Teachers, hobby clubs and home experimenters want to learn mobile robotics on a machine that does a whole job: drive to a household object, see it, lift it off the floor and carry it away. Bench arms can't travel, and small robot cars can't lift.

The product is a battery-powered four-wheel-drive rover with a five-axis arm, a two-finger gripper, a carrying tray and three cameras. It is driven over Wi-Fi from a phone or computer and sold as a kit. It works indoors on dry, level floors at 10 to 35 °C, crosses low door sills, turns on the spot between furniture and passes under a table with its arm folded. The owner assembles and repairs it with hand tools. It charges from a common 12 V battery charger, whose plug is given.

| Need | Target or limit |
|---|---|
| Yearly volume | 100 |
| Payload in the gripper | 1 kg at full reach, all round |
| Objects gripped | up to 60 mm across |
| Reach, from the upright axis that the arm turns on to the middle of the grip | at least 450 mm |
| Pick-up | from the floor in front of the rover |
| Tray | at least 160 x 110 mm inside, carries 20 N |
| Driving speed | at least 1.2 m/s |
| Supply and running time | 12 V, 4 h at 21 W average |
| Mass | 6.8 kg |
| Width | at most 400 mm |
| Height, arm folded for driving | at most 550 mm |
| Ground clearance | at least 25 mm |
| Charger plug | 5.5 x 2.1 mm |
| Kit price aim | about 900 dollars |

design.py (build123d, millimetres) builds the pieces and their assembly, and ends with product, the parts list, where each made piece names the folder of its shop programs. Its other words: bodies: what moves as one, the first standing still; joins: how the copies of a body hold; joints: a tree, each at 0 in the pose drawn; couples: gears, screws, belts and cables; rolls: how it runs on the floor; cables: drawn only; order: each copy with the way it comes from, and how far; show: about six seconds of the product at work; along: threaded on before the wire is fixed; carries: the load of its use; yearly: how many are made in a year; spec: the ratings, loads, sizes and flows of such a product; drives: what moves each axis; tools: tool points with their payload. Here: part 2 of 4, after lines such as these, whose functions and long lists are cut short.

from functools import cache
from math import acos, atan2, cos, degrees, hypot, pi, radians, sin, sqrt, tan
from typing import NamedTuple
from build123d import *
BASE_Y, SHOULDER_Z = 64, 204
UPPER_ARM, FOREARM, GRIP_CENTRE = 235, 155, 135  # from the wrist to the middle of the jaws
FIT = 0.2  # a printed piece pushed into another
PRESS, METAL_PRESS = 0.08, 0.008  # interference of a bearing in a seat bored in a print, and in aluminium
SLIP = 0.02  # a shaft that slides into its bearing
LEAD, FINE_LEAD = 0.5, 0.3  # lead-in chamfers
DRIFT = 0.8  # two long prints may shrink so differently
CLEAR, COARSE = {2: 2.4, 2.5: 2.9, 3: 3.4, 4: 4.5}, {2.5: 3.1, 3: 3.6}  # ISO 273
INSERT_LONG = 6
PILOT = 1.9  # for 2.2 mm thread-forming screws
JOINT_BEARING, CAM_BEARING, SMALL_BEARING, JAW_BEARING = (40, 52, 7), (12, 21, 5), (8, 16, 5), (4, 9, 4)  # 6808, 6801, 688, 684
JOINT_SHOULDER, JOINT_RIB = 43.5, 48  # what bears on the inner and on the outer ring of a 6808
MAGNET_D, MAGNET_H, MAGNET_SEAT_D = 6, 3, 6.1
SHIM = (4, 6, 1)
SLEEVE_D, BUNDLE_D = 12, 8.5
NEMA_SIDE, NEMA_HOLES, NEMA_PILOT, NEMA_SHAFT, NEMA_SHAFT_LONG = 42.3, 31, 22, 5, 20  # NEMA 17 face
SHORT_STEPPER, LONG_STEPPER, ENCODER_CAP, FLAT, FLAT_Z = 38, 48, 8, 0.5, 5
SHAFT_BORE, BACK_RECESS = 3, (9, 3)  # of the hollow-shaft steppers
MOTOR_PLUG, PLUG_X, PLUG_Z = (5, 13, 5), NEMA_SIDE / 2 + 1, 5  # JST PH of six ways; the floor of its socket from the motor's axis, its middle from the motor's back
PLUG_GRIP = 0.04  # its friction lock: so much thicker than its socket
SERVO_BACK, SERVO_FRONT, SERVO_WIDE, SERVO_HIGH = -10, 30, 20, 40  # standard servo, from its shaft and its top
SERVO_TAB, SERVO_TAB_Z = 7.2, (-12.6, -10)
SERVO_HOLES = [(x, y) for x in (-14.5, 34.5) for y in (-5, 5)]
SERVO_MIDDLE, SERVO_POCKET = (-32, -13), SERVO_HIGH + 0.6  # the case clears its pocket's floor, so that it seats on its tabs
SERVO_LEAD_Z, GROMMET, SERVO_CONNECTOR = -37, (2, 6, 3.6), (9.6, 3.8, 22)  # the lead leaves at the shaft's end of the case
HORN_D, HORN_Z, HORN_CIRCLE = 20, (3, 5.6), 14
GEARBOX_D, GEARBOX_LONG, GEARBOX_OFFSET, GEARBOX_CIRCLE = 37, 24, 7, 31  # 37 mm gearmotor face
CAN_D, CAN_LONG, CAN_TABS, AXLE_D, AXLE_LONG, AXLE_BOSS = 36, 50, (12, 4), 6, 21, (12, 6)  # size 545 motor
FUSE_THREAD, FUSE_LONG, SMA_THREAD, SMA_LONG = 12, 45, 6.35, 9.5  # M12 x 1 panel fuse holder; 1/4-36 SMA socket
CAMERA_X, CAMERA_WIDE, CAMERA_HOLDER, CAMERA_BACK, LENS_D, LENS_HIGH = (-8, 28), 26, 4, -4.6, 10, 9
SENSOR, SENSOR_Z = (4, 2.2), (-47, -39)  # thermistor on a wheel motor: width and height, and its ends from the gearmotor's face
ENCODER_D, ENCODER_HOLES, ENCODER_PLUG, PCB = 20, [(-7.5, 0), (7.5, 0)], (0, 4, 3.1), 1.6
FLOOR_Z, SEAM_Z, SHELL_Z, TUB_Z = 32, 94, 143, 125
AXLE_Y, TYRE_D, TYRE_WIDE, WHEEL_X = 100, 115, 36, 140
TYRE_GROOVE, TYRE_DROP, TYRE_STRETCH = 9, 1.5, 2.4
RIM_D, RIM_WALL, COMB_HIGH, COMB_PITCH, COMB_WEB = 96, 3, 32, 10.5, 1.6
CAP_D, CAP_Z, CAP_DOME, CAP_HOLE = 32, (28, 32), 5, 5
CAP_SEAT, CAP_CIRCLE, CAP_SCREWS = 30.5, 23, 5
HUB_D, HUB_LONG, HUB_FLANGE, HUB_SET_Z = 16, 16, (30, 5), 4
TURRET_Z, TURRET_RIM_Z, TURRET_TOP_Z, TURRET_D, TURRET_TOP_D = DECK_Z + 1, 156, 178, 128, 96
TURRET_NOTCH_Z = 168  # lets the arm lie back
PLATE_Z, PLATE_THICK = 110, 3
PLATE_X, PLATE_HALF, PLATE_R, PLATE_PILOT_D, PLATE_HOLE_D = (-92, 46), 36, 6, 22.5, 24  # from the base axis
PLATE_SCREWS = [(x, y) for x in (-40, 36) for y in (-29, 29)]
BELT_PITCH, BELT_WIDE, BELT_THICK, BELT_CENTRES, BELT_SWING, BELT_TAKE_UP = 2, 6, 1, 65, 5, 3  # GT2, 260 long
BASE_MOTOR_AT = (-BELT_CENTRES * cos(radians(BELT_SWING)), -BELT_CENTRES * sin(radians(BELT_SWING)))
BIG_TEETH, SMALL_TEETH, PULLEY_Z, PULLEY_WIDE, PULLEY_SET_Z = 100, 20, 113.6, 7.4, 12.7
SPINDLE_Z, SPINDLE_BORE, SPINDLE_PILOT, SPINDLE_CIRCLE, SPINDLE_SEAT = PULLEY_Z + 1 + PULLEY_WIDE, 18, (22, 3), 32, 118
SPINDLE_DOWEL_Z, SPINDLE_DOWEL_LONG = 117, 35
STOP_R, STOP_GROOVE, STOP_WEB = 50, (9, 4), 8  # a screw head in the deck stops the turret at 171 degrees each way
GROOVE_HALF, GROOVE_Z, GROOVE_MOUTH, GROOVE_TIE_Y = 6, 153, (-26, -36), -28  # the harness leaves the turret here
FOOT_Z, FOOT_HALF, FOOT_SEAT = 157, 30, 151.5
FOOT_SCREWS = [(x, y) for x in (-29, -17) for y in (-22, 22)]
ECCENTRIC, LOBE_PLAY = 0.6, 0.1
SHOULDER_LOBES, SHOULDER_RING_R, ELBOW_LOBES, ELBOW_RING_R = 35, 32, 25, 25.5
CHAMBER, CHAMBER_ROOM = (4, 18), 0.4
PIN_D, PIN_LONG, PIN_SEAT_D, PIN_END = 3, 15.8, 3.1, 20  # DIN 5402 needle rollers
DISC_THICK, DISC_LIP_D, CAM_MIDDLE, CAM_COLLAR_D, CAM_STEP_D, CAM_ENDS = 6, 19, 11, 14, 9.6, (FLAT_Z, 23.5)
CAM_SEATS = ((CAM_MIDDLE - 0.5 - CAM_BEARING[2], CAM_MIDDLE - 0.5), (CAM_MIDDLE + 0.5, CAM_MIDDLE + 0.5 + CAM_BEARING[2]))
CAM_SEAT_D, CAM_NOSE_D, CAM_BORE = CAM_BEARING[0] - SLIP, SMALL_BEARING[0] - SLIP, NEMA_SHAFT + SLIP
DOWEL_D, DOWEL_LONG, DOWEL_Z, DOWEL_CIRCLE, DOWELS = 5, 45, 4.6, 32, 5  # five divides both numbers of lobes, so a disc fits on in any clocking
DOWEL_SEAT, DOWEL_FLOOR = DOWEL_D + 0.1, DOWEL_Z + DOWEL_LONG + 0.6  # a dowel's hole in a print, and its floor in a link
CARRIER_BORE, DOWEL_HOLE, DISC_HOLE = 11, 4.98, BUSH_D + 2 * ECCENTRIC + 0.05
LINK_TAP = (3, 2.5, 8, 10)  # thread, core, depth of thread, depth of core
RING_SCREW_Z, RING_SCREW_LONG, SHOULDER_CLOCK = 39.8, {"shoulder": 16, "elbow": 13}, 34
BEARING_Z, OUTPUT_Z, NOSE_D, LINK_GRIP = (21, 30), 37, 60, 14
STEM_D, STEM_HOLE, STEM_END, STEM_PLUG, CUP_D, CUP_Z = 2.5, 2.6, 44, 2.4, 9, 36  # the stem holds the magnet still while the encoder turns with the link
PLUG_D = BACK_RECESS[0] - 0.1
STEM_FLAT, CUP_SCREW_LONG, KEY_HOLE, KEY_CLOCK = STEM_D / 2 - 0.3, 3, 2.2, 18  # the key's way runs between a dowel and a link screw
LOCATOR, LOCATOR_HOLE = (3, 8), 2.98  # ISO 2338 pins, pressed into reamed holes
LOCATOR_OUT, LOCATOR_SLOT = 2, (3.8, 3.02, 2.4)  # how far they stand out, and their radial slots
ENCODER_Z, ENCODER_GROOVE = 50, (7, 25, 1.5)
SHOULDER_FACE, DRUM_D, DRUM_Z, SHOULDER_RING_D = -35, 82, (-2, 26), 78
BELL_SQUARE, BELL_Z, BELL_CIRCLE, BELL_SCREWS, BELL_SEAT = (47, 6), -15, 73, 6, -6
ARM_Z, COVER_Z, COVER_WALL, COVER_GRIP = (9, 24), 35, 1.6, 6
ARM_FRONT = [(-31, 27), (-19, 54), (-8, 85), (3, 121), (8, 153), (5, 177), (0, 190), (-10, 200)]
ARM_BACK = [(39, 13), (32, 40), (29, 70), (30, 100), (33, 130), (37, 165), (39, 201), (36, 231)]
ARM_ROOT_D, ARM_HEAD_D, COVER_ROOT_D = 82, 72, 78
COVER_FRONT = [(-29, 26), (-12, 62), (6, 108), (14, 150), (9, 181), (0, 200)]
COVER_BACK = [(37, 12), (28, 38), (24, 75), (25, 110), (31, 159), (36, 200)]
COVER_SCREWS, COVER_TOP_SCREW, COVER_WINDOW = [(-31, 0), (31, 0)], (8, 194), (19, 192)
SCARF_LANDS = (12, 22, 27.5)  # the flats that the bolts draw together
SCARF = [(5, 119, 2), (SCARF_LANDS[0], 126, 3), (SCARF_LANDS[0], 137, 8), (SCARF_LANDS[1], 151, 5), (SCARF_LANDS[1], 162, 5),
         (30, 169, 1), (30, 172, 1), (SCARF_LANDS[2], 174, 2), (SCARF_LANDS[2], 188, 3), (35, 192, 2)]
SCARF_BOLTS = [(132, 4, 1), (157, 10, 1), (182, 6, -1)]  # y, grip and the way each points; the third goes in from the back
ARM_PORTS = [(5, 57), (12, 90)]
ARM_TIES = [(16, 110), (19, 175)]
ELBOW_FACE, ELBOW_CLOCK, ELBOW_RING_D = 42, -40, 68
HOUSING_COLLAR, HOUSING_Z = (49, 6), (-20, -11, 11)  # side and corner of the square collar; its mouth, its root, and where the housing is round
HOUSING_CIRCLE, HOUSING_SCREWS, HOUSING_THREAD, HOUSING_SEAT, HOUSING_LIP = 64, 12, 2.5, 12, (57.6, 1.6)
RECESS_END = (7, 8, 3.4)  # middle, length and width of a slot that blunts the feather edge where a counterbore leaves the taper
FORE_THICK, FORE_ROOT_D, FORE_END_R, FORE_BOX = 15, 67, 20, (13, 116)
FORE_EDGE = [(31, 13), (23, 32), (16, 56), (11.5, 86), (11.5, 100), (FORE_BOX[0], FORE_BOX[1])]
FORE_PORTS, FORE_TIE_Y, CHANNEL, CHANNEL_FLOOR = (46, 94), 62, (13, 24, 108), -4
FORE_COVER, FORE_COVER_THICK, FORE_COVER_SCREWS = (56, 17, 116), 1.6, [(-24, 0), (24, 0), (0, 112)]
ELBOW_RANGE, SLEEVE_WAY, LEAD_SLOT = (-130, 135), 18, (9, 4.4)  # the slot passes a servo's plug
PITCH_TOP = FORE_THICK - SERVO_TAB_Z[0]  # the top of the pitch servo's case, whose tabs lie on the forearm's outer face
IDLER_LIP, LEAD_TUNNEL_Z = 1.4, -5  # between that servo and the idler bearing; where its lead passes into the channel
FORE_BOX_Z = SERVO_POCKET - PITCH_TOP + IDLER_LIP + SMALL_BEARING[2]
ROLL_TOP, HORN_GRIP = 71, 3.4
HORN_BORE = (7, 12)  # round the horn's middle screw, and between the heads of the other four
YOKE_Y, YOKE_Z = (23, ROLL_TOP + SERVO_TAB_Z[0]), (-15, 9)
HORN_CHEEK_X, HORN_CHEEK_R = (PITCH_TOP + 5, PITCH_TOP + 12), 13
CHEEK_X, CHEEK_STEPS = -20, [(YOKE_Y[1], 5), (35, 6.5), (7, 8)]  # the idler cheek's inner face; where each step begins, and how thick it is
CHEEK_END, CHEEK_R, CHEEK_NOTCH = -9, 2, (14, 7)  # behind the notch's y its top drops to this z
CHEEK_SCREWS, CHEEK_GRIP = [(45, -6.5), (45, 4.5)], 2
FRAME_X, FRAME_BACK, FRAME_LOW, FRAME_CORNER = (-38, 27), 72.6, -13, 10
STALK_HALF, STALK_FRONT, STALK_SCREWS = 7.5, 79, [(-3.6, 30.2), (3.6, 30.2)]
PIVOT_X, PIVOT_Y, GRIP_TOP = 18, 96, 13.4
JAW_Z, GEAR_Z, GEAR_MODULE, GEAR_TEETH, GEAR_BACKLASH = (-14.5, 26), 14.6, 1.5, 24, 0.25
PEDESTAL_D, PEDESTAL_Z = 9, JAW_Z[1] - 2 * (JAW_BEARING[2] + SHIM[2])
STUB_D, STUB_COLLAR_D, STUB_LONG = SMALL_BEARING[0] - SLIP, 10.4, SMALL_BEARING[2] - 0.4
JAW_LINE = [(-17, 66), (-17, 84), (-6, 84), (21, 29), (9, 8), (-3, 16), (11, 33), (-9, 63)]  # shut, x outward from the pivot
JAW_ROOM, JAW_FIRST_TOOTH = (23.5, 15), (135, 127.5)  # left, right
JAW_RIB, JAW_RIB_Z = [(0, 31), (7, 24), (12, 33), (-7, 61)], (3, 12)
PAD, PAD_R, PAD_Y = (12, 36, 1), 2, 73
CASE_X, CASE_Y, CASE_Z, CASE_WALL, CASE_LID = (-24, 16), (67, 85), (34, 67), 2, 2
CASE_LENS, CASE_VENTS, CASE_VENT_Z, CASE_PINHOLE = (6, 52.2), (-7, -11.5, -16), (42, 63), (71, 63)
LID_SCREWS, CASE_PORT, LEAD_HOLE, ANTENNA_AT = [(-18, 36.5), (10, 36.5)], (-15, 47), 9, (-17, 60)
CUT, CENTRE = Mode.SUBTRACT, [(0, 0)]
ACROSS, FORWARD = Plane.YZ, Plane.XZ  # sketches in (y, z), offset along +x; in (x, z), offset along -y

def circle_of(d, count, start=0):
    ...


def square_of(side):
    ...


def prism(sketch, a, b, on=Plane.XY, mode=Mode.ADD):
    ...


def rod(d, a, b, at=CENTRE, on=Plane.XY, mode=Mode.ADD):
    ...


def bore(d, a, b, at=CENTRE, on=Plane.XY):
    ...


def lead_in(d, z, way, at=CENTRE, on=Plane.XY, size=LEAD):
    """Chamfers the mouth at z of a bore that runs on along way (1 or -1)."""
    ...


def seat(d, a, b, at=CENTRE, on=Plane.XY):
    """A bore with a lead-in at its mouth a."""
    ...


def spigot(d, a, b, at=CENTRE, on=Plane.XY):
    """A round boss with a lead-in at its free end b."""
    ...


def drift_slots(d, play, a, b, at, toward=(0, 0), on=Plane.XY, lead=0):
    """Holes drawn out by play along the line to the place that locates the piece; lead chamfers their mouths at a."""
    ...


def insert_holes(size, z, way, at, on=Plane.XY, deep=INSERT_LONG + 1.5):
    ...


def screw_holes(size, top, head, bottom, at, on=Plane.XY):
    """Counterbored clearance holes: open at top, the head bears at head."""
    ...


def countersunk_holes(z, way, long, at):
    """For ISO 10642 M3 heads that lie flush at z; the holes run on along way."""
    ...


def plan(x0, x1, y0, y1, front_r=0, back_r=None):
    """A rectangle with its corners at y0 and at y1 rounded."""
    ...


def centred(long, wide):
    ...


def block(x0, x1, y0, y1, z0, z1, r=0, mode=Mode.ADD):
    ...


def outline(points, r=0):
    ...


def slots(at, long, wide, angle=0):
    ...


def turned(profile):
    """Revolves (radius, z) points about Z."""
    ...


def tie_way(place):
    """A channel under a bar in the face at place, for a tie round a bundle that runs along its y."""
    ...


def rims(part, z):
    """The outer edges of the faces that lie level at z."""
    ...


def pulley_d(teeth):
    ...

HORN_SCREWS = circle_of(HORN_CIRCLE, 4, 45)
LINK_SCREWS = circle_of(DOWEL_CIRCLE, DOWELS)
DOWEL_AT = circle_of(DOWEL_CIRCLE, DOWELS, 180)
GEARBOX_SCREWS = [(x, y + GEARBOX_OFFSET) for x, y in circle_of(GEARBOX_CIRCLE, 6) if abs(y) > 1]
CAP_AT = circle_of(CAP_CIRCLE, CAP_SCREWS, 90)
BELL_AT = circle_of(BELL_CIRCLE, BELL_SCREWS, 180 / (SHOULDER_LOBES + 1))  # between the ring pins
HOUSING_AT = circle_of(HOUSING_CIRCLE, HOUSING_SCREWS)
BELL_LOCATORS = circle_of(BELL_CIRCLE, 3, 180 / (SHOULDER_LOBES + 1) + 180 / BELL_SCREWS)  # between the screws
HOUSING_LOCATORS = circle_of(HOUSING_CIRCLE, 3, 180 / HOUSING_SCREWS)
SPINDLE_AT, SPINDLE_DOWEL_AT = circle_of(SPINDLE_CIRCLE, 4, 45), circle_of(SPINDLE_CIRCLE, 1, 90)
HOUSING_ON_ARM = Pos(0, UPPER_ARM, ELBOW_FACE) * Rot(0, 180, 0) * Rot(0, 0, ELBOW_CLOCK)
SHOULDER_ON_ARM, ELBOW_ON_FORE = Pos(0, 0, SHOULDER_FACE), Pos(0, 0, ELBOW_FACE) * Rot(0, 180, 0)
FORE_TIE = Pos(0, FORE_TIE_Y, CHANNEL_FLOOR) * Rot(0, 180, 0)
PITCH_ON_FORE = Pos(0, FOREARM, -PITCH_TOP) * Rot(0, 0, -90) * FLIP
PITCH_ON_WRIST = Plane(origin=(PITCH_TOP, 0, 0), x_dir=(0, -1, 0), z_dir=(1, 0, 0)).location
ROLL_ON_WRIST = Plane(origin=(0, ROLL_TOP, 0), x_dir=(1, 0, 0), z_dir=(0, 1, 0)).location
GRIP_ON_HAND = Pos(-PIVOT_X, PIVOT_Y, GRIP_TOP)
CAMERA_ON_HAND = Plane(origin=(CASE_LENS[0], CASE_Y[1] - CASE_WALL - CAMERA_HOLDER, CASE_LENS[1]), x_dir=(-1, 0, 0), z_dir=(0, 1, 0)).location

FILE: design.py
def make_hub():
    """Fits the 6 mm flatted shaft of the gearmotor"""
    flange, thick = HUB_FLANGE
    with BuildPart() as hub:
        turned([(AXLE_D / 2, -thick), (flange / 2 - LEAD, -thick), (flange / 2, LEAD - thick), (flange / 2, 0), (HUB_D / 2, 0), (HUB_D / 2, HUB_LONG - LEAD), (HUB_D / 2 - LEAD, HUB_LONG), (AXLE_D / 2, HUB_LONG)])
        lead_in(AXLE_D, -thick, 1)
        bore(3, -thick, 0, CAP_AT)
        bore(3, 0, HUB_D / 2, [(0, HUB_SET_Z)], FORWARD)
    return hub.part


def make_wheel():
    inner, row = RIM_D / 2 - RIM_WALL, COMB_PITCH * sqrt(3) / 2
    cells = [(COMB_PITCH * (i + j % 2 / 2), row * j) for i in range(-5, 6) for j in range(-5, 6)]
    with BuildSketch() as comb:
        with Locations(*[c for c in cells if CAP_D / 2 - 2 < hypot(*c) < inner + 2]):
            RegularPolygon((COMB_PITCH - COMB_WEB) / 2, 6, major_radius=False, rotation=30)
        Circle(inner, mode=Mode.INTERSECT)
        Circle(CAP_D / 2 + 2, mode=CUT)
    with BuildPart() as wheel:
        spigot(RIM_D, 0, TYRE_WIDE)
        bore(2 * inner, COMB_HIGH, TYRE_WIDE)
        prism(comb.sketch, 0, COMB_HIGH, mode=CUT)
        seat(CAP_D + 2 * FIT, COMB_HIGH, CAP_Z[0])
        seat(HUB_D + FIT, 0, CAP_Z[0])
        bore(CLEAR[3], 0, CAP_Z[0], CAP_AT)
    return wheel.part


def make_tyre():
    r, bore_r, middle = TYRE_D / 2, (RIM_D - TYRE_STRETCH) / 2, TYRE_WIDE / 2
    half = [(r, TYRE_GROOVE - 0.6), (r - 0.5, TYRE_GROOVE), (r - 0.1, TYRE_GROOVE + 0.6), (r - TYRE_DROP, middle), (bore_r, middle)]
    with BuildPart() as tyre:
        turned([(u, middle + v) for u, v in half] + [(u, middle - v) for u, v in half[::-1]])
        fillet([e for z in (0, TYRE_WIDE) for e in rims(tyre.part, z)], 1.5)
    return tyre.part


def make_hub_cap():
    (low, brim), r = CAP_Z, CAP_D / 2
    top = brim + CAP_DOME
    with BuildPart() as cap:
        with BuildSketch(Plane.XZ):
            with Locations((0, brim)):
                Ellipse(r, CAP_DOME)
            add(plan(0, r, brim, top), mode=Mode.INTERSECT)
            add(plan(0, r, low, brim))
        revolve(axis=Axis.Z)
        screw_holes(3, top, CAP_SEAT, low, CAP_AT)
        bore(CAP_HOLE, low, top)
    return cap.part


# ================================================================ base axis: z from the floor
def make_drive_plate():
    """Carries the base motor, and slides on its four screws to tension the belt"""
    with BuildPart() as plate:
        block(*PLATE_X, -PLATE_HALF, PLATE_HALF, 0, PLATE_THICK, PLATE_R)
        bore(PLATE_PILOT_D, 0, PLATE_THICK, [BASE_MOTOR_AT])
        bore(CLEAR[3], 0, PLATE_THICK, [(BASE_MOTOR_AT[0] + x, BASE_MOTOR_AT[1] + y) for x, y in square_of(NEMA_HOLES)])
        prism(slots(PLATE_SCREWS, CLEAR[3] + BELT_TAKE_UP, CLEAR[3]), 0, PLATE_THICK, mode=CUT)
        bore(PLATE_HOLE_D, 0, PLATE_THICK)
    return plate.part


def belt_teeth(teeth, z):
    """The lower flange and the teeth of a GT2 pulley, from z up."""
    d = pulley_d(teeth)
    with BuildSketch(mode=Mode.PRIVATE) as wheel:
        Circle(d / 2)
        with PolarLocations(d / 2 - 0.2, teeth):
            Circle(0.58, mode=CUT)
    prism(wheel.sketch, z + 1, z + 1 + PULLEY_WIDE)
    rod(d + 3, z, z + 1)


def make_base_pulley():
    """Centres on the spindle's flange"""
    r, top = pulley_d(BIG_TEETH) / 2, SPINDLE_Z + 2.4
    with BuildPart() as pulley:
        belt_teeth(BIG_TEETH, PULLEY_Z)
        turned([(0, SPINDLE_Z), (r - 0.9, SPINDLE_Z), (r + 1, top - 0.5), (r + 1, top), (0, top)])
        seat(JOINT_SHOULDER + FIT, top, SPINDLE_Z)
        seat(SPINDLE_BORE, PULLEY_Z, SPINDLE_Z)
        screw_holes(4, PULLEY_Z, SPINDLE_SEAT, SPINDLE_Z, SPINDLE_AT)
        drift_slots(DOWEL_SEAT, DRIFT, SPINDLE_Z, PULLEY_Z, SPINDLE_DOWEL_AT, lead=LEAD)
    return pulley.part


def make_spindle():
    """The hollow shaft of the base axis, in two 6808 bearings; the arm's harness twists in its bore"""
    pilot, top = SPINDLE_PILOT[0], TURRET_Z + SPINDLE_PILOT[1]
    with BuildPart() as spindle:
        rod(JOINT_SHOULDER, SPINDLE_Z, TUB_Z)
        spigot(JOINT_BEARING[0] + METAL_PRESS, TUB_Z, TURRET_Z)
        spigot(pilot, TURRET_Z, top)
        seat(SPINDLE_BORE, top, SPINDLE_Z)
        lead_in(SPINDLE_BORE, SPINDLE_Z, 1)
        bore(CLEAR[4], SPINDLE_Z, TURRET_Z, SPINDLE_AT)
        seat(DOWEL_HOLE, SPINDLE_Z, TURRET_Z, SPINDLE_DOWEL_AT)
    return spindle.part


def make_turret():
    pilot = SPINDLE_PILOT[0]
    trough, axis = DRUM_D / 2 + 1.5, [(0, SHOULDER_Z)]
    drum = [SHOULDER_FACE + z for z in DRUM_Z]
    with BuildPart() as turret:
        with BuildSketch(Plane.XZ):
            with BuildLine():
                Polyline((TURRET_TOP_D / 2, TURRET_TOP_Z), (0, TURRET_TOP_Z), (0, TURRET_Z), (TURRET_D / 2, TURRET_Z), (TURRET_D / 2, TURRET_RIM_Z), (TURRET_D / 2 - 2, TURRET_RIM_Z + 2))
                RadiusArc((TURRET_D / 2 - 2, TURRET_RIM_Z + 2), (TURRET_TOP_D / 2, TURRET_TOP_Z), 60)
            make_face()
        revolve(axis=Axis.Z)
        # A trough for drum and arm, open to the front, where the arm goes down
        bore(2 * trough, -TURRET_D / 2, TURRET_D / 2, axis, ACROSS)
        block(-GROOVE_HALF, TURRET_D / 2, -TURRET_D / 2, 0, SHOULDER_Z - trough + 1, TURRET_TOP_Z, mode=CUT)
        block(ARM_Z[0] - 1.5, TURRET_D / 2, 0, TURRET_D / 2, TURRET_NOTCH_Z, TURRET_TOP_Z, mode=CUT)
        block(drum[0] - FIT, drum[1] + FIT, -FOOT_HALF - FIT, FOOT_HALF + FIT, FOOT_Z, TURRET_TOP_Z, mode=CUT)
        with BuildSketch(Plane.XY.offset(TURRET_Z)):  # clears the outer ring of the upper bearing
            Circle(JOINT_BEARING[1] / 2 + 1)
            Circle(JOINT_SHOULDER / 2, mode=CUT)
        extrude(amount=0.6, mode=CUT)
        with BuildSketch(Plane.XY.offset(TURRET_Z)):  # the stop's groove, closed by a web at the front
            Circle(STOP_R + STOP_GROOVE[0] / 2)
            Circle(STOP_R - STOP_GROOVE[0] / 2, mode=CUT)
            Rectangle(STOP_WEB, TURRET_D, align=(Align.CENTER, Align.MAX), mode=CUT)
        extrude(amount=STOP_GROOVE[1], mode=CUT)
        # The harness comes up the axis and runs forward under the output ring
        seat(pilot + FIT, TURRET_Z, TURRET_TOP_Z)
        block(-GROOVE_HALF, GROOVE_HALF, -TURRET_D / 2, 0, GROOVE_Z, TURRET_TOP_Z, mode=CUT)
        block(GROOVE_MOUTH[0], GROOVE_HALF, -TURRET_D, GROOVE_MOUTH[1], GROOVE_Z, TURRET_TOP_Z, 3, CUT)
        tie_way(Pos(0, GROOVE_TIE_Y, GROOVE_Z))
        drift_slots(DOWEL_SEAT, DRIFT, TURRET_Z, SPINDLE_DOWEL_Z + SPINDLE_DOWEL_LONG + 0.6, SPINDLE_DOWEL_AT, lead=LEAD)
        insert_holes(4, TURRET_Z, 1, SPINDLE_AT)
        screw_holes(4, TURRET_Z, FOOT_SEAT, FOOT_Z, FOOT_SCREWS)
    return turret.part


# ================================================================ reducers: z from the motor's face
def pin_chamber(lobes, radius, low, high, mouth):
    """The ring gear: grooves for one steel pin more than the discs have lobes. They are cut to size after printing."""
    d = 2 * radius + CHAMBER_ROOM
    bore(d, low, high)
    lead_in(d, mouth, 1 if mouth == low else -1, size=FINE_LEAD)
    bore(PIN_SEAT_D, low, PIN_END, circle_of(2 * radius, lobes + 1))


def locator_holes(at, face, on=Plane.XY):
    """Reamed true to the bearing seats, for three pins that centre a motor's mount."""
    seat(LOCATOR_HOLE, face, face + LOCATOR[1] - LOCATOR_OUT + 1.5, at, on)


def locator_slots(at, face):
    """Radial, so that the mount stays centred on its three pins as it shrinks or warms."""
    long, wide, deep = LOCATOR_SLOT
    for x, y in at:
        prism(slots([(x, y)], long, wide, degrees(atan2(y, x))), face - deep, face, mode=CUT)


def joint_bearing_seats(mouth, on=Plane.XY):
    """Two 6808 seats with a rib between them, behind the room for the carrier's flange."""
    _, outer, wide = JOINT_BEARING
    bore(JOINT_RIB, mouth, OUTPUT_Z, on=on)
    seat(outer - PRESS, mouth, BEARING_Z[0] + wide, on=on)
    seat(outer - PRESS, OUTPUT_Z, BEARING_Z[1], on=on)


def motor_socket(mouth):
    """The pocket, pilot bore and countersunk holes of a NEMA 17 face."""
    half = NEMA_SIDE / 2 + 0.35
    block(-half, half, -half, half, mouth, 0, 3, CUT)
    seat(NEMA_PILOT + SLIP, 0, CHAMBER[0])
    countersunk_holes(CHAMBER[0], -1, CHAMBER[0], square_of(NEMA_HOLES))


def square_to_round(collar, d, z0, z1, z2):
    """A rounded square from z0 to z1 that flows into a circle at z2."""
    side, corner = collar
    square = plan(-side / 2, side / 2, -side / 2, side / 2, corner)
    corners = sorted(degrees(atan2(v.Y, v.X)) % 360 for v in square.vertices())
    with BuildSketch(mode=Mode.PRIVATE) as ring:
        with BuildLine():
            for a, b in zip(corners, corners[1:] + [corners[0] + 360]):
                CenterArc((0, 0), d / 2, a, b - a)
        make_face()
    prism(square, z0, z1)
    loft([Plane.XY.offset(z1) * square, Plane.XY.offset(z2) * ring.sketch])


def make_shoulder_drum():
    low, high = DRUM_Z
    foot = FOOT_Z - SHOULDER_Z
    with BuildPart() as drum:
        rod(DRUM_D, low, high)
        chamfer(drum.edges().filter_by(GeomType.CIRCLE), 0.6)
        block(-FOOT_HALF, FOOT_HALF, foot, -DRUM_D / 4, low, high)
        spigot(NOSE_D, high, OUTPUT_Z - 0.4)
        pin_chamber(SHOULDER_LOBES, SHOULDER_RING_R, low, CHAMBER[1], low)
        joint_bearing_seats(CHAMBER[1])
        insert_holes(3, low, 1, BELL_AT)
        locator_holes(BELL_LOCATORS, low)
        insert_holes(4, -foot, -1, [(y, x - SHOULDER_FACE) for x, y in FOOT_SCREWS], FORWARD, deep=8.5)
    return drum.part


def make_shoulder_bell():
    with BuildPart() as bell:
        square_to_round(BELL_SQUARE, DRUM_D - 2, BELL_Z, BELL_Z + 2, BELL_SEAT + 1)
        rod(DRUM_D - 2, BELL_SEAT + 1, DRUM_Z[0])
        spigot(2 * SHOULDER_RING_R + CHAMBER_ROOM - FIT, DRUM_Z[0], CHAMBER[0])  # keeps the ring pins in
        motor_socket(BELL_Z)
        screw_holes(3, BELL_Z, BELL_SEAT, DRUM_Z[0], BELL_AT)
        locator_slots(BELL_LOCATORS, DRUM_Z[0])
    return bell.part


def make_elbow_housing():
    mouth, square, round_from = HOUSING_Z
    (lip, lip_high), (middle, long, wide) = HOUSING_LIP, RECESS_END
    with BuildPart() as housing:
        square_to_round(HOUSING_COLLAR, ARM_HEAD_D - 1, mouth, square, round_from)
        chamfer(rims(housing.part, mouth), LEAD)
        rod(ARM_HEAD_D - 1, round_from, CHAMBER[1])
        spigot(lip, CHAMBER[1], CHAMBER[1] + lip_high)
        pin_chamber(ELBOW_LOBES, ELBOW_RING_R, CHAMBER[0], CHAMBER[1] + lip_high, CHAMBER[1] + lip_high)
        motor_socket(mouth)
        screw_holes(HOUSING_THREAD, mouth, HOUSING_SEAT, CHAMBER[1], HOUSING_AT)
        for x, y in HOUSING_AT:
            prism(slots([(0, middle)], long, wide, 90), HOUSING_CIRCLE / 2, ARM_HEAD_D / 2, Plane(Rot(0, 0, degrees(atan2(y, x))) * ACROSS.location), CUT)
        locator_slots(HOUSING_LOCATORS, CHAMBER[1])
    return housing.part


def cycloid_point(lobes, radius, t, off=0):
    """A disc's outline, t lobes on from a valley, and off outside it. The valley lies a quarter of a lobe from the x axis,
    so that a disc turned over is the one that runs opposite."""
    pins, a = lobes + 1, 2 * pi * t / lobes
    ring, orbit = Vector(cos(a), sin(a)) * radius, Vector(cos(pins * a), sin(pins * a)) * ECCENTRIC
    return (ring - orbit - (ring - orbit * pins).normalized() * (PIN_D / 2 + LOBE_PLAY - off)).rotate(Axis.Z, 90 / lobes)


def cycloid_disc(lobes, radius):
    steps = 32
    with BuildPart() as disc:
        with BuildSketch():
            with BuildLine():
                for k in range(lobes):
                    Spline(*[cycloid_point(lobes, radius, k + j / steps) for j in range(steps + 1)])
            make_face()
        extrude(amount=DISC_THICK, dir=(0, 0, 1))
        bore(DISC_LIP_D, 0, DISC_THICK)
        bore(CAM_BEARING[1] - PRESS, DISC_THICK - CAM_BEARING[2], DISC_THICK)
        lead_in(CAM_BEARING[1] - PRESS, DISC_THICK, -1, size=FINE_LEAD)
        bore(DISC_HOLE, 0, DISC_THICK, DOWEL_AT)
        for z, way in ((0, 1), (DISC_THICK, -1)):
            lead_in(DISC_HOLE, z, way, DOWEL_AT, size=FINE_LEAD)
    return disc.part


def make_shoulder_disc():
    return cycloid_disc(SHOULDER_LOBES, SHOULDER_RING_R)


def make_elbow_disc():
    return cycloid_disc(ELBOW_LOBES, ELBOW_RING_R)


def make_cam():
    """Slides onto the flatted NEMA 17 shaft, and lies between the end of the flat and the 688. The load on its two opposed 6801
    turns with it, so they slide on too"""
    ((_, a1), (b0, b1)), (low, high) = CAM_SEATS, CAM_ENDS
    with BuildSketch() as socket:
        Circle(CAM_BORE / 2)
        add(plan(FLAT - CAM_BORE / 2, CAM_BORE, -CAM_BORE, CAM_BORE), mode=Mode.INTERSECT)
    with BuildPart() as cam:
        rod(CAM_COLLAR_D, a1, CAM_MIDDLE, [(ECCENTRIC, 0)])
        rod(CAM_COLLAR_D, CAM_MIDDLE, b0, [(-ECCENTRIC, 0)])
        rod(CAM_SEAT_D, low, a1, [(ECCENTRIC, 0)])
        rod(CAM_SEAT_D, b0, b1, [(-ECCENTRIC, 0)])
        rod(CAM_STEP_D, b1, CHAMBER[1])
        rod(CAM_NOSE_D, CHAMBER[1], high)
        chamfer([e for z in (low, b1, high) for e in rims(cam.part, z)], FINE_LEAD)
        prism(socket.sketch, low, high, mode=CUT)
        lead_in(CAM_BORE - 2 * FLAT, low, 1, size=FLAT + FINE_LEAD)
    return cam.part


def make_carrier():
    """Runs in two 6808 bearings, and carries the dowels that the discs drive and the cam's 688"""
    d, core, threaded, drilled = LINK_TAP
    with BuildPart() as carrier:
        rod(JOINT_SHOULDER, CHAMBER[1], BEARING_Z[0])
        spigot(JOINT_BEARING[0] + METAL_PRESS, BEARING_Z[0], OUTPUT_Z)
        bore(CARRIER_BORE, CHAMBER[1], OUTPUT_Z)
        seat(SMALL_BEARING[1] - METAL_PRESS, CHAMBER[1], CHAMBER[1] + SMALL_BEARING[2])
        seat(DOWEL_HOLE, CHAMBER[1], OUTPUT_Z, DOWEL_AT)
        with Locations(*[(x, y, OUTPUT_Z) for x, y in LINK_SCREWS]):
            Cylinder(d / 2, 2 * threaded, mode=CUT)
            Cylinder(core / 2, 2 * drilled, mode=CUT)
            with Locations((0, 0, -drilled - 0.15 * core)):
                Cone(0, core / 2, 0.3 * core, mode=CUT)
    return carrier.part


def stem(motor):
    """Stands still in the motor's hollow shaft, from its back to the magnet, and comes out with the motor. Its flat keeps the joint's zero"""
    with BuildPart() as pin:
        rod(STEM_D, -motor, STEM_END)
        block(STEM_FLAT, STEM_D, -STEM_D, STEM_D, CUP_Z, STEM_END, mode=CUT)
    return pin.part


def make_shoulder_stem():
    return stem(LONG_STEPPER)


def make_elbow_stem():
    return stem(SHORT_STEPPER)


def make_stem_plug():
    """Holds the stem in the recess in the motor's back, metal to metal in retaining compound that bears 175 C"""
    with BuildPart() as plug:
        spigot(PLUG_D, 0, STEM_PLUG)
        seat(STEM_HOLE, STEM_PLUG, 0)
    return plug.part


def make_magnet_cup():
    """Held on the stem's flat by a set screw of non-magnetic stainless steel. The stem ends at its magnet, and the link's bore steadies it"""
    top = STEM_END + MAGNET_H
    with BuildPart() as cup:
        spigot(CUP_D, top, CUP_Z)
        seat(STEM_HOLE, CUP_Z, STEM_END)
        bore(MAGNET_SEAT_D, STEM_END, top)
        bore(3, -CUP_D / 2, CUP_D / 2, [(0, RING_SCREW_Z)], ACROSS)
    return cup.part


def output_ring(name, d, low, high):
    """Clamps the inner rings of the joint bearings and hoods the housing's nose. Its radial screw locks on a dowel."""
    with BuildPart() as ring:
        rod(d, low, high)
        chamfer(ring.edges().filter_by(GeomType.CIRCLE), 0.6)
        seat(NOSE_D + 1.5, low, OUTPUT_Z + 0.6)
        rod(JOINT_SHOULDER, OUTPUT_Z, OUTPUT_Z + 0.6)
        bore(CARRIER_BORE, OUTPUT_Z, high)
        seat(DOWEL_SEAT, OUTPUT_Z, high, DOWEL_AT)
        bore(CLEAR[3], OUTPUT_Z, high, LINK_SCREWS)
        bore(PILOT, -DOWEL_CIRCLE / 2, -d / 2, [(0, RING_SCREW_Z)], ACROSS)
        prism(slots([(0, RING_SCREW_Z + 1.5)], 7.6, 4.6, 90), ring_seat(name), -d / 2, ACROSS, CUT)
        bore(KEY_HOLE, 0, d / 2, [(0, RING_SCREW_Z)], Plane(Rot(0, 0, KEY_CLOCK) * ACROSS.location))  # a key reaches the magnet cup's screw
    return ring.part


def ring_seat(name):
    return -(DOWEL_CIRCLE + DOWEL_D) / 2 - RING_SCREW_LONG[name]


def make_shoulder_ring():
    return output_ring("shoulder", SHOULDER_RING_D, DRUM_Z[1] + 0.6, ARM_Z[0] - SHOULDER_FACE)


def make_elbow_ring():
    return output_ring("elbow", ELBOW_RING_D, ELBOW_FACE - ARM_Z[0] + 0.6, ELBOW_FACE)

# ================================================================ arm
def link_mount(frame, inner, outer, clock=0):
    """In a link from inner to outer along a reducer's axis: holes for its dowels and screws, and the encoder's recess"""
    on, clocked, (wide, long, floor) = Plane(frame), Plane(frame * Rot(0, 0, clock)), ENCODER_GROOVE
    seat(DOWEL_SEAT, inner, DOWEL_FLOOR, DOWEL_AT, clocked)
    screw_holes(3, outer, OUTPUT_Z + LINK_GRIP, inner, LINK_SCREWS, clocked)
    seat(CUP_D + 2 * FIT, ENCODER_Z, inner, on=on)
    bore(ENCODER_D + 1, ENCODER_Z, outer, on=on)
    bore(PILOT, inner, ENCODER_Z, ENCODER_HOLES, on)
    prism(plan(-wide / 2, wide / 2, 0, long), ENCODER_Z + floor, outer, on, CUT)


def waisted(front, back, root_d, head_d=0, inset=0):
    """The outline of the upper arm or its cover: a round root, two sweeping edges and a head, round on the arm and straight on the cover."""
    def on_circle(p, centre_y, d):
        v = Vector(p[0], p[1] - centre_y).normalized() * (d / 2 - inset)
        return (v.X, v.Y + centre_y)

    edges = []
    for line, way in ((front, 1), (back, -1)):
        points = [(x + way * inset, y) for x, y in line]
        points[0] = on_circle(line[0], 0, root_d)
        if head_d:
            points[-1] = on_circle(line[-1], UPPER_ARM, head_d)
        edges.append(points)
    with BuildSketch(mode=Mode.PRIVATE) as s:
        with BuildLine():
            for points in edges:
                Spline(*points)
            ThreePointArc(edges[0][0], (0, inset - root_d / 2), edges[1][0])
            if head_d:
                ThreePointArc(edges[0][-1], (0, UPPER_ARM + head_d / 2), edges[1][-1])
            else:
                Line(edges[0][-1], edges[1][-1])
        make_face()
    return s.sketch


def arm_half(y_far):
    """The upper arm on one side of its scarf, with the holes for the scarf's bolts."""
    reach, (_, low, _), (_, high, _) = ARM_ROOT_D, SCARF[0], SCARF[-1]
    with BuildSketch(mode=Mode.PRIVATE) as half:
        add(outline([(-reach, low), *[(x, y) for x, y, _ in SCARF], (reach, high), (reach, y_far), (-reach, y_far)]))
        for x, y, r in SCARF:
            fillet(half.vertices().sort_by_distance((x, y, 0))[0], r)
    prism(waisted(ARM_FRONT, ARM_BACK, ARM_ROOT_D, ARM_HEAD_D), *ARM_Z)
    chamfer(edges().filter_by(Plane.XY), 0.6)
    prism(half.sketch, *ARM_Z, mode=Mode.INTERSECT)
    for land, (y, grip, way) in zip(SCARF_LANDS, SCARF_BOLTS):
        at = [(y, sum(ARM_Z) / 2)]
        if way * y_far > 0:
            screw_holes(4, land - way * ARM_ROOT_D / 4, land - way * grip, land, at, ACROSS)
        else:
            insert_holes(4, land, way, at, ACROSS)


def sleeve_way(low, high):
    """The forearm's sleeve swings in here when the elbow folds back"""
    with BuildSketch(mode=Mode.PRIVATE) as relief:
        with BuildLine(mode=Mode.PRIVATE):
            path = CenterArc((0, UPPER_ARM), FORE_PORTS[0], 90 + ELBOW_RANGE[0], 60)
        SlotArc(path, SLEEVE_WAY)
    prism(relief.sketch, low, high, mode=CUT)


def lengthwise(link):
    """Lays a link along x, the long side of the printer's bed."""
    with BuildPart() as laid:
        add(link, rotation=(0, 0, -90))
    return laid.part


def make_upper_arm():
    with BuildPart() as arm:
        arm_half(-ARM_ROOT_D)
        link_mount(SHOULDER_ON_ARM, *(z - SHOULDER_FACE for z in ARM_Z), SHOULDER_CLOCK)
        prism(slots(ARM_PORTS, 24, SLEEVE_D + 1, 75), *ARM_Z, mode=CUT)
        insert_holes(3, ARM_Z[1], -1, COVER_SCREWS)
        tie_way(Pos(*ARM_TIES[0], ARM_Z[1]))
    return lengthwise(arm.part)


def make_arm_head():
    """The yellow upper half of the upper arm, with the seats of the elbow bearings."""
    on = Plane(HOUSING_ON_ARM)
    with BuildPart() as head:
        arm_half(UPPER_ARM + ARM_HEAD_D)
        sleeve_way(*ARM_Z)
        spigot(NOSE_D, ELBOW_FACE - ARM_Z[0], OUTPUT_Z - 0.4, on=on)
        joint_bearing_seats(PIN_END, on)
        bore(HOUSING_LIP[0] + FIT, CHAMBER[1], PIN_END, on=on)  # its floor keeps the ring pins in
        insert_holes(HOUSING_THREAD, CHAMBER[1], 1, HOUSING_AT, on)
        locator_holes(HOUSING_LOCATORS, CHAMBER[1], on)
        tie_way(Pos(*ARM_TIES[1], ARM_Z[1]))
        screw_holes(3, ARM_Z[0], ARM_Z[1] - COVER_GRIP, ARM_Z[1], [COVER_TOP_SCREW])
    return head.part


def make_arm_cover():
    """Closes the cable channel on the outside of the upper arm."""
    low = ARM_Z[1]
    with BuildPart() as cover:
        prism(waisted(COVER_FRONT, COVER_BACK, COVER_ROOT_D), low, COVER_Z)
        fillet(rims(cover.part, COVER_Z), 1.2)
        prism(waisted(COVER_FRONT, COVER_BACK, COVER_ROOT_D, inset=COVER_WALL), low, COVER_Z - COVER_WALL, mode=CUT)
        rod(12.5, low, COVER_Z - 1, COVER_SCREWS)
        rod(7.6, low, COVER_Z - 1, [COVER_TOP_SCREW])
        bore(ARM_HEAD_D + 1, low, COVER_Z, [(0, UPPER_ARM)])
        sleeve_way(low, COVER_Z)
        prism(slots([COVER_WINDOW], 26, 17, 90), COVER_Z - COVER_WALL, COVER_Z, mode=CUT)
        screw_holes(3, COVER_Z, low + COVER_GRIP, low, COVER_SCREWS)
        insert_holes(3, low, 1, [COVER_TOP_SCREW])
    return lengthwise(cover.part)


def servo_pocket(on, low, high, side=SERVO_WIDE / 2 + FIT):
    prism(plan(SERVO_BACK - FIT, SERVO_FRONT + FIT, -side, SERVO_WIDE / 2 + FIT), low, high, on, CUT)


def lead_slot(on, x0, x1, y=(-SERVO_WIDE, LEAD_SLOT[0] / 2), z=(SERVO_LEAD_Z, SERVO_LEAD_Z)):
    """A way for a servo's lead and plug, open to the top unless y closes it."""
    prism(plan(x0, x1, *y), z[0] - LEAD_SLOT[1] / 2, z[1] + LEAD_SLOT[1] / 2, on, CUT)


def servo_bay(on):
    """Open at the top: the servo slides in with its lead, and its middle case lies in the air"""
    servo_pocket(on, -SERVO_POCKET, 0, SERVO_WIDE)
    lead_slot(on, SERVO_BACK - SERVO_WIDE, SERVO_BACK)
    insert_holes(3, SERVO_TAB_Z[0], -1, SERVO_HOLES, on, deep=INSERT_LONG + 0.4)


def forearm_cover_plan(gap=0):
    d, wide, end = FORE_COVER
    with BuildSketch(mode=Mode.PRIVATE) as s:
        Circle(d / 2 + gap)
        add(plan(-wide / 2 - gap, wide / 2 + gap, 0, end + gap, 0, 3))
        fillet([v for v in s.vertices() if 0 < v.Y < d and abs(v.X) < wide], 12)
    return s.sketch


def make_forearm_cover():
    """Closes the forearm's cable channel and the elbow's encoder, flush"""
    with BuildPart() as cover:
        prism(forearm_cover_plan(), -FORE_THICK, FORE_COVER_THICK - FORE_THICK)
        bore(CLEAR[2], -FORE_THICK, 0, FORE_COVER_SCREWS[:2])
        drift_slots(CLEAR[2], DRIFT, -FORE_THICK, 0, FORE_COVER_SCREWS[2:])
    return cover.part


def make_forearm():
    half, box_y = FORE_BOX
    on, root = Plane(PITCH_ON_FORE), Vector(*FORE_EDGE[0]).normalized() * FORE_ROOT_D / 2
    nose = FOREARM + sqrt(FORE_END_R**2 - half**2)
    tunnel, (_, outer, thick) = -PITCH_TOP - LEAD_TUNNEL_Z, SMALL_BEARING
    with BuildSketch() as side:
        with BuildLine():
            for way in (-1, 1):
                Spline((way * root.X, root.Y), *[(way * x, y) for x, y in FORE_EDGE[1:]], tangents=[(-way * root.Y, root.X), (0, 1)])
                Line((way * half, box_y), (way * half, nose))
            ThreePointArc((-root.X, root.Y), (0, -FORE_ROOT_D / 2), (root.X, root.Y))
            ThreePointArc((-half, nose), (0, FOREARM + FORE_END_R), (half, nose))
        make_face()
    with BuildSketch() as box:
        add(side.sketch)
        add(plan(-2 * half, 2 * half, box_y, 2 * FOREARM), mode=Mode.INTERSECT)
    with BuildPart() as arm:
        prism(side.sketch, -FORE_THICK, 0)
        chamfer(rims(arm.part, -FORE_THICK), 0.8)
        prism(box.sketch, 0, FORE_BOX_Z)
        link_mount(ELBOW_ON_FORE, ELBOW_FACE, ELBOW_FACE + FORE_THICK)
        # The cable channel with its ports and the seat of its cover, the servo's bay and the idler bearing's seat
        wide, start, end = CHANNEL
        block(-wide / 2, wide / 2, start, end, -FORE_THICK, CHANNEL_FLOOR, 2, CUT)
        prism(slots([(0, FORE_PORTS[0] + 3)], 18, SLEEVE_D, 90), CHANNEL_FLOOR, 0, mode=CUT)
        prism(slots([(0, FORE_PORTS[1] - 5)], 36, SLEEVE_D, 90), CHANNEL_FLOOR, 0, mode=CUT)
        tie_way(FORE_TIE)
        prism(forearm_cover_plan(FIT), -FORE_THICK, FORE_COVER_THICK - FORE_THICK, mode=CUT)
        bore(PILOT, -FORE_THICK, LEAD_TUNNEL_Z - 1, FORE_COVER_SCREWS)
        servo_bay(on)
        lead_slot(on, SERVO_FRONT, SERVO_FRONT + 6, z=(SERVO_LEAD_Z, tunnel))
        lead_slot(on, SERVO_FRONT, FOREARM - end + 6, (-LEAD_SLOT[0] / 2, LEAD_SLOT[0] / 2), (tunnel, tunnel))
        seat(outer - PRESS, FORE_BOX_Z, FORE_BOX_Z - thick, [(0, FOREARM)])
        bore(outer - 3, 0, FORE_BOX_Z, [(0, FOREARM)])
    return lengthwise(arm.part)


# ================================================================ wrist and gripper
def horn_mount(on, mouth, far):
    """A recess that centres a servo horn, and the counterbored holes for its four screws."""
    heads_at = HORN_Z[1] + HORN_GRIP
    seat(HORN_D + 2 * FIT, mouth, HORN_Z[1], on=on)
    bore(HORN_BORE[0], HORN_Z[1], heads_at, on=on)
    bore(HORN_BORE[1], heads_at, far, on=on)
    screw_holes(3, far, heads_at, HORN_Z[1], HORN_SCREWS, on)


def make_wrist_yoke():
    """Holds the roll servo, and hangs by its cheek on the pitch horn."""
    on, (inner, outer) = Plane(ROLL_ON_WRIST), HORN_CHEEK_X
    with BuildPart() as yoke:
        prism(plan(*YOKE_Y, *YOKE_Z, CHEEK_R), CHEEK_X, inner, ACROSS)
        with BuildSketch(ACROSS.offset(inner)) as cheek:
            add(plan(-HORN_CHEEK_R, YOKE_Y[1], YOKE_Z[0], HORN_CHEEK_R))
            fillet(cheek.vertices().group_by(Axis.X)[0], HORN_CHEEK_R)
            fillet(cheek.vertices().group_by(Axis.X)[-1], CHEEK_R)
        extrude(amount=outer - inner)
        horn_mount(Plane(PITCH_ON_WRIST), inner - PITCH_TOP, outer - PITCH_TOP)
        servo_bay(on)
        lead_slot(on, CHEEK_X, SERVO_BACK - GROMMET[0] - 2, (0, SERVO_WIDE))  # the lead leaves downward, behind the idler cheek
        insert_holes(3, CHEEK_X, 1, CHEEK_SCREWS, ACROSS)
    return yoke.part


def make_idler_cheek():
    """A stepped bracket on the yoke's side. Its stub runs in the 688 bearing opposite the pitch horn."""
    (low, high), (notch_y, notch_z), (front, thin) = YOKE_Z, CHEEK_NOTCH, CHEEK_STEPS[0]
    with BuildSketch() as side:
        add(outline([(CHEEK_END, low), (front, low), (front, high), (notch_y, high), (notch_y, notch_z), (CHEEK_END, notch_z)]))
        fillet([v for v in side.vertices() if abs(v.X - notch_y) > 1], CHEEK_R)
    with BuildPart() as cheek:
        for begins, thick in CHEEK_STEPS:
            block(CHEEK_X - thick, CHEEK_X, CHEEK_END, begins, low, high)
        prism(side.sketch, CHEEK_X - CHEEK_STEPS[-1][1], CHEEK_X, ACROSS, Mode.INTERSECT)
        screw_holes(3, CHEEK_X - thin, CHEEK_X - CHEEK_GRIP, CHEEK_X, CHEEK_SCREWS, ACROSS)
        rod(STUB_COLLAR_D, CHEEK_X, -FORE_BOX_Z, on=ACROSS)
        spigot(STUB_D, -FORE_BOX_Z, STUB_LONG - FORE_BOX_Z, on=ACROSS)
    return cheek.part


def make_gripper_frame():
    on, wall, front = Plane(GRIP_ON_HAND), PIVOT_Y - SERVO_WIDE / 2 - FIT, PIVOT_Y + SERVO_WIDE / 2
    tab, top = GRIP_TOP + SERVO_TAB_Z[1], GEAR_Z - 1
    with BuildPart() as frame:
        with BuildSketch(Plane.XY.offset(FRAME_LOW)) as body:
            add(plan(*FRAME_X, FRAME_BACK, front, 0, 1.5))
            fillet(body.vertices().sort_by_distance((FRAME_X[1], FRAME_BACK, 0))[0], 3)
            chamfer(body.vertices().sort_by_distance((FRAME_X[0], FRAME_BACK, 0))[0], FRAME_CORNER)
        extrude(amount=top - FRAME_LOW)
        prism(plan(-STALK_HALF, STALK_HALF, top - 1, CASE_Z[0] - FIT), -FRAME_BACK, -STALK_FRONT, FORWARD)
        block(FRAME_X[0], -PIVOT_X + SERVO_FRONT + SERVO_TAB + 0.4, wall, front, FRAME_LOW, tab, mode=CUT)
        servo_pocket(on, SERVO_TAB_Z[1], top - GRIP_TOP)
        rod(PEDESTAL_D, top, PEDESTAL_Z, [(PIVOT_X, PIVOT_Y)])
        horn_mount(Plane(ROLL_ON_WRIST), FRAME_BACK - ROLL_TOP, wall - ROLL_TOP)
        insert_holes(3, SERVO_TAB_Z[1], 1, SERVO_HOLES, on, deep=INSERT_LONG + 0.4)
        insert_holes(4, PEDESTAL_Z, -1, [(PIVOT_X, PIVOT_Y)], deep=INSERT_LONG + 0.2)
        insert_holes(3, -STALK_FRONT, 1, STALK_SCREWS, FORWARD)
    return frame.part


def gear_sector(angles):
    """Involute teeth of 20 degrees at the given angles, on a full root circle."""
    pitch = GEAR_MODULE * GEAR_TEETH / 2
    base, tip, root = pitch * cos(radians(20)), pitch + GEAR_MODULE, pitch - 1.25 * GEAR_MODULE

    def half_tooth(r):
        involute = lambda a: tan(a) - a
        return (pi * GEAR_MODULE - GEAR_BACKLASH) / (4 * pitch) + involute(radians(20)) - involute(acos(base / r))

    flank = [(r * cos(half_tooth(r)), r * sin(half_tooth(r))) for r in (base + (tip - base) * k / 4 for k in range(5))]
    with BuildSketch(mode=Mode.PRIVATE) as tooth:
        with BuildLine():
            Spline(*flank)
            Spline(*[(x, -y) for x, y in flank])
            Line(flank[-1], (flank[-1][0], -flank[-1][1]))
            Polyline(flank[0], (root - 1, flank[0][1]), (root - 1, -flank[0][1]), (flank[0][0], -flank[0][1]))
        make_face()
    with BuildSketch(mode=Mode.PRIVATE) as sector:
        Circle(root)
        for angle in angles:
            add(tooth.sketch, rotation=angle)
    return sector.sketch


def jaw_body(side, room, first_tooth):
    """A jaw, shut, about its pivot. side: 1 right, -1 left; room: the radius kept free for the frame."""
    step = 360 / GEAR_TEETH
    prism(outline([(side * x, y) for x, y in JAW_LINE]), *JAW_Z)
    tip = JAW_LINE[1][1]
    fillet([e for e in edges().filter_by(Axis.Z) if abs(e.center().X) > JAW_LINE[3][0] - 1], 3)
    fillet([e for e in edges().filter_by(Axis.X) if e.center().Y > tip - 1], 6)
    fillet([e for e in edges() if e.bounding_box().max.Y > tip - 7 and abs(e.tangent_at(0.5).X) < 0.9], 2.2)
    prism(outline([(side * x, y) for x, y in JAW_RIB]), *JAW_RIB_Z)
    bore(2 * room, JAW_Z[0], GEAR_Z)
    prism(gear_sector([90 - side * (90 - first_tooth - k * step) for k in range(9)]), GEAR_Z, JAW_Z[1])


def make_left_jaw():
    with BuildPart() as jaw:
        jaw_body(-1, JAW_ROOM[0], JAW_FIRST_TOOTH[0])
        block(-4.2, 0, 0, JAW_ROOM[0] + 1.3, JAW_Z[0], GEAR_Z, mode=CUT)  # blunts the edge that the frame's room leaves
        horn_mount(Plane.XY.offset(GRIP_TOP), GEAR_Z - GRIP_TOP, JAW_Z[1] - GRIP_TOP)
    return jaw.part


def make_right_jaw():
    (_, outer, wide), low = JAW_BEARING, PEDESTAL_Z + SHIM[2]
    with BuildPart() as jaw:
        jaw_body(1, JAW_ROOM[1], JAW_FIRST_TOOTH[1])
        bore(outer - 1.6, GEAR_Z, JAW_Z[1])
        seat(PEDESTAL_D + 2, GEAR_Z, low)
        seat(outer - PRESS / 2, low, low + wide)
        seat(outer - PRESS / 2, JAW_Z[1], JAW_Z[1] - wide)
    return jaw.part


def make_jaw_pad():
    with BuildPart() as pad:
        block(-PAD[0] / 2, PAD[0] / 2, -PAD[1] / 2, PAD[1] / 2, 0, PAD[2], PAD_R)
    return pad.part


def make_camera_case():
    on, (back, front) = Plane(CAMERA_ON_HAND), CASE_Y
    with BuildPart() as case:
        prism(plan(*CASE_X, *CASE_Z, 3), -back, -front, FORWARD)
        fillet(case.faces().sort_by(Axis.Y)[-1].edges(), 0.8)
        prism(plan(-STALK_HALF, STALK_HALF, JAW_Z[1] + 0.6, CASE_Z[0] + 1, 1.5, 0), -STALK_FRONT, -front, FORWARD)
        prism(plan(CAMERA_X[0] - FIT, CAMERA_X[1] + FIT, -CAMERA_WIDE / 2 - FIT, CAMERA_WIDE / 2 + FIT), CAMERA_HOLDER + CASE_WALL + back - front, CAMERA_HOLDER, on, CUT)
        seat(LENS_D + 2 * FIT, CAMERA_HOLDER, CAMERA_HOLDER + CASE_WALL, on=on)
        prism(slots([(x, sum(CASE_VENT_Z) / 2) for x in CASE_VENTS], CASE_VENT_Z[1] - CASE_VENT_Z[0], 2, 90), CASE_WALL - front, -front, FORWARD, CUT)
        bore(CLEAR[3], -STALK_FRONT, -front, STALK_SCREWS, FORWARD)
        bore(PILOT, -back, -back - 6, LID_SCREWS, FORWARD)
        bore(1.5, CASE_X[0], CASE_X[0] + 2 * CASE_WALL, [CASE_PINHOLE], ACROSS)
    return case.part


def make_camera_lid():
    on, back = Plane(CAMERA_ON_HAND), CASE_Y[0]
    with BuildPart() as lid:
        prism(plan(*CASE_X, *CASE_Z, 3), -back, CASE_LID - back, FORWARD)
        prism(plan(-4, 12, -CAMERA_WIDE / 2, CAMERA_WIDE / 2, 1), CAMERA_HOLDER + CASE_WALL + back - CASE_Y[1], CAMERA_BACK, on)  # presses the camera forward
        bore(LEAD_HOLE, -back, CASE_LID - back, [CASE_PORT], FORWARD)
        bore(SMA_THREAD + FIT, -back, CASE_LID - back, [ANTENNA_AT], FORWARD)
        bore(CLEAR[2], -back, CASE_LID - back, LID_SCREWS, FORWARD)
    return lid.part


# ================================================================ bought parts
def flatted_shaft(d, low, high, flat_from):
    spigot(d, low, high)
    block(-d, FLAT - d / 2, -d, d, flat_from, high, mode=CUT)


def make_motor_plug():
    """In its socket, about the middle of the motor's back."""
    long, wide, thick = MOTOR_PLUG
    with BuildPart() as plug:
        block(PLUG_X, PLUG_X + long, -wide / 2, wide / 2, PLUG_Z - (thick + PLUG_GRIP) / 2, PLUG_Z + (thick + PLUG_GRIP) / 2)
    return plug.part


def stepper(long, hollow=True):
    half = NEMA_SIDE / 2
    with BuildPart() as motor:
        for low, high, corner in ((-long, 9 - long, 4), (9 - long, -8, 6), (-8, 0, 4)):
            with BuildSketch(Plane.XY.offset(low)) as can:
                Rectangle(NEMA_SIDE, NEMA_SIDE)
                chamfer(can.vertices(), corner)
            extrude(amount=high - low)
        spigot(NEMA_PILOT, 0, 2)
        block(half, half + 5, -8, 8, 1 - long, 9 - long)  # keyed socket
        block(PLUG_X, half + 5, -MOTOR_PLUG[1] / 2, MOTOR_PLUG[1] / 2, PLUG_Z - MOTOR_PLUG[2] / 2 - long, PLUG_Z + MOTOR_PLUG[2] / 2 - long, mode=CUT)
        bore(NEMA_SHAFT + 0.1, -long if hollow else -6, 2)
        bore(3, -5, 0, square_of(NEMA_HOLES))
        bore(BACK_RECESS[0], -long, BACK_RECESS[1] - long)
        bore(6, -long, 2 - long, square_of(NEMA_HOLES))
        rod(5, 0.3 - long, 2 - long, square_of(NEMA_HOLES))
        for angle in (0, 90):  # the cross recesses of its screws
            prism(slots(square_of(NEMA_HOLES), 3, 0.7, angle), -long, 1.3 - long, mode=CUT)
    return motor.part


def make_stepper():
    return stepper(SHORT_STEPPER)


def make_encoder_stepper():
    half, low = NEMA_SIDE / 2, -LONG_STEPPER - ENCODER_CAP
    with BuildPart() as motor:
        add(stepper(LONG_STEPPER, False))
        block(2 - half, half - 2, 2 - half, half - 2, low, BACK_RECESS[1] - LONG_STEPPER, 4)
        block(half - 2, half + 1, -5, 5, low + 1, -LONG_STEPPER - 1)  # keyed socket
    return motor.part


def make_long_stepper():
    return stepper(LONG_STEPPER)


def make_encoder_stepper_shaft():
    with BuildPart() as shaft:
        flatted_shaft(NEMA_SHAFT, -5.9, NEMA_SHAFT_LONG, FLAT_Z)
    return shaft.part


def make_hollow_shaft(motor):
    with BuildPart() as shaft:
        flatted_shaft(NEMA_SHAFT, BACK_RECESS[1] - motor, NEMA_SHAFT_LONG, FLAT_Z)
        bore(SHAFT_BORE, -motor, NEMA_SHAFT_LONG)
    return shaft.part


def make_gearmotor():
    centre = [(0, GEARBOX_OFFSET)]
    with BuildPart() as motor:
        spigot(GEARBOX_D, -GEARBOX_LONG, 0, centre)
        rod(CAN_D, -GEARBOX_LONG - CAN_LONG, -GEARBOX_LONG, centre)
        rod(10, -GEARBOX_LONG - CAN_LONG - 2, -GEARBOX_LONG, centre)
        for y in (GEARBOX_OFFSET - CAN_TABS[0], GEARBOX_OFFSET + CAN_TABS[0]):
            block(-1.5, 1.5, y - 0.3, y + 0.3, -GEARBOX_LONG - CAN_LONG - CAN_TABS[1], -GEARBOX_LONG)
        spigot(AXLE_BOSS[0], 0, AXLE_BOSS[1])
        bore(AXLE_D + 0.1, -6, AXLE_BOSS[1])
        bore(3, -5.5, 0, GEARBOX_SCREWS)
    return motor.part


def make_gearmotor_shaft():
    with BuildPart() as shaft:
        flatted_shaft(AXLE_D, -5.9, AXLE_LONG, AXLE_BOSS[1] + 2)
    return shaft.part


def make_motor_sensor():
    """A thermistor, glued along the top of a wheel motor's can; it passes the tub's wall in the point of the teardrop"""
    (wide, high), top = SENSOR, GEARBOX_OFFSET + CAN_D / 2
    with BuildPart() as sensor:
        block(-wide / 2, wide / 2, top - 0.5, top + high, *SENSOR_Z)
        bore(CAN_D, *SENSOR_Z, [(0, GEARBOX_OFFSET)])
    return sensor.part


def make_servo():
    side = SERVO_WIDE / 2
    with BuildPart() as servo:
        block(SERVO_BACK, SERVO_FRONT, -side, side, -SERVO_HIGH, SERVO_MIDDLE[0], 1.5)
        block(SERVO_BACK + 1.5, SERVO_FRONT - 1.5, 1.5 - side, side - 1.5, *SERVO_MIDDLE)
        block(SERVO_BACK, SERVO_FRONT, -side, side, SERVO_MIDDLE[1], 0, 1.5)
        block(SERVO_BACK - SERVO_TAB, SERVO_FRONT + SERVO_TAB, 0.5 - side, side - 0.5, *SERVO_TAB_Z, 1.5)
        block(SERVO_BACK - GROMMET[0], SERVO_BACK, -GROMMET[1] / 2, GROMMET[1] / 2, SERVO_LEAD_Z - GROMMET[2] / 2, SERVO_LEAD_Z + GROMMET[2] / 2)
        rod(13, 0, 0.8)
        bore(6, -5, 0.8)
        bore(4, *SERVO_TAB_Z, SERVO_HOLES)
    return servo.part


def make_servo_middle():
    """The anodised aluminium middle case, which cools the motor."""
    side = SERVO_WIDE / 2
    with BuildPart() as middle:
        block(SERVO_BACK, SERVO_FRONT, -side, side, *SERVO_MIDDLE, 1.5)
        block(SERVO_BACK + 1.5, SERVO_FRONT - 1.5, 1.5 - side, side - 1.5, *SERVO_MIDDLE, mode=CUT)
    return middle.part


def make_servo_horn():
    with BuildPart() as horn:
        rod(5.9, -4.9, 1)
        rod(9, 1, HORN_Z[0])
        spigot(HORN_D, *HORN_Z)
        rod(5.5, HORN_Z[1], HORN_Z[1] + 1.6)
        bore(3, *HORN_Z, HORN_SCREWS)
    return horn.part


def make_servo_connector():
    """A servo's keyed plug in the socket of its extension lead."""
    wide, thick, long = SERVO_CONNECTOR
    with BuildPart() as connector:
        prism(centred(wide, thick), 0, long - 6)
        prism(centred(wide - 1.8, thick - 1.2), 0, long)
    return connector.part


def make_motor_pulley():
    top = PULLEY_WIDE + 2
    with BuildPart() as pulley:
        belt_teeth(SMALL_TEETH, 0)
        rod(16, 0, 1)
        rod(16, top - 1, 16)
        bore(NEMA_SHAFT, 0, 16)
        bore(3, -8, 0, [(0, PULLEY_SET_Z)], ACROSS)
    return pulley.part


def make_belt():
    """Drawn plain; its teeth lie in the pulleys' grooves"""
    with BuildPart() as belt:
        with BuildSketch():
            for grow, mode in ((BELT_THICK, Mode.ADD), (0, CUT)):
                big, small = (pulley_d(teeth) / 2 + grow for teeth in (BIG_TEETH, SMALL_TEETH))
                c = (small - big) / BELT_CENTRES
                s = sqrt(1 - c * c)
                with BuildLine():
                    a = ThreePointArc((big * c, big * s), (big, 0), (big * c, -big * s))
                    b = ThreePointArc((small * c - BELT_CENTRES, small * s), (-small - BELT_CENTRES, 0), (small * c - BELT_CENTRES, -small * s))
                    Line(a @ 0, b @ 0)
                    Line(a @ 1, b @ 1)
                make_face(mode=mode)
        extrude(amount=BELT_WIDE, dir=(0, 0, 1))
    return belt.part
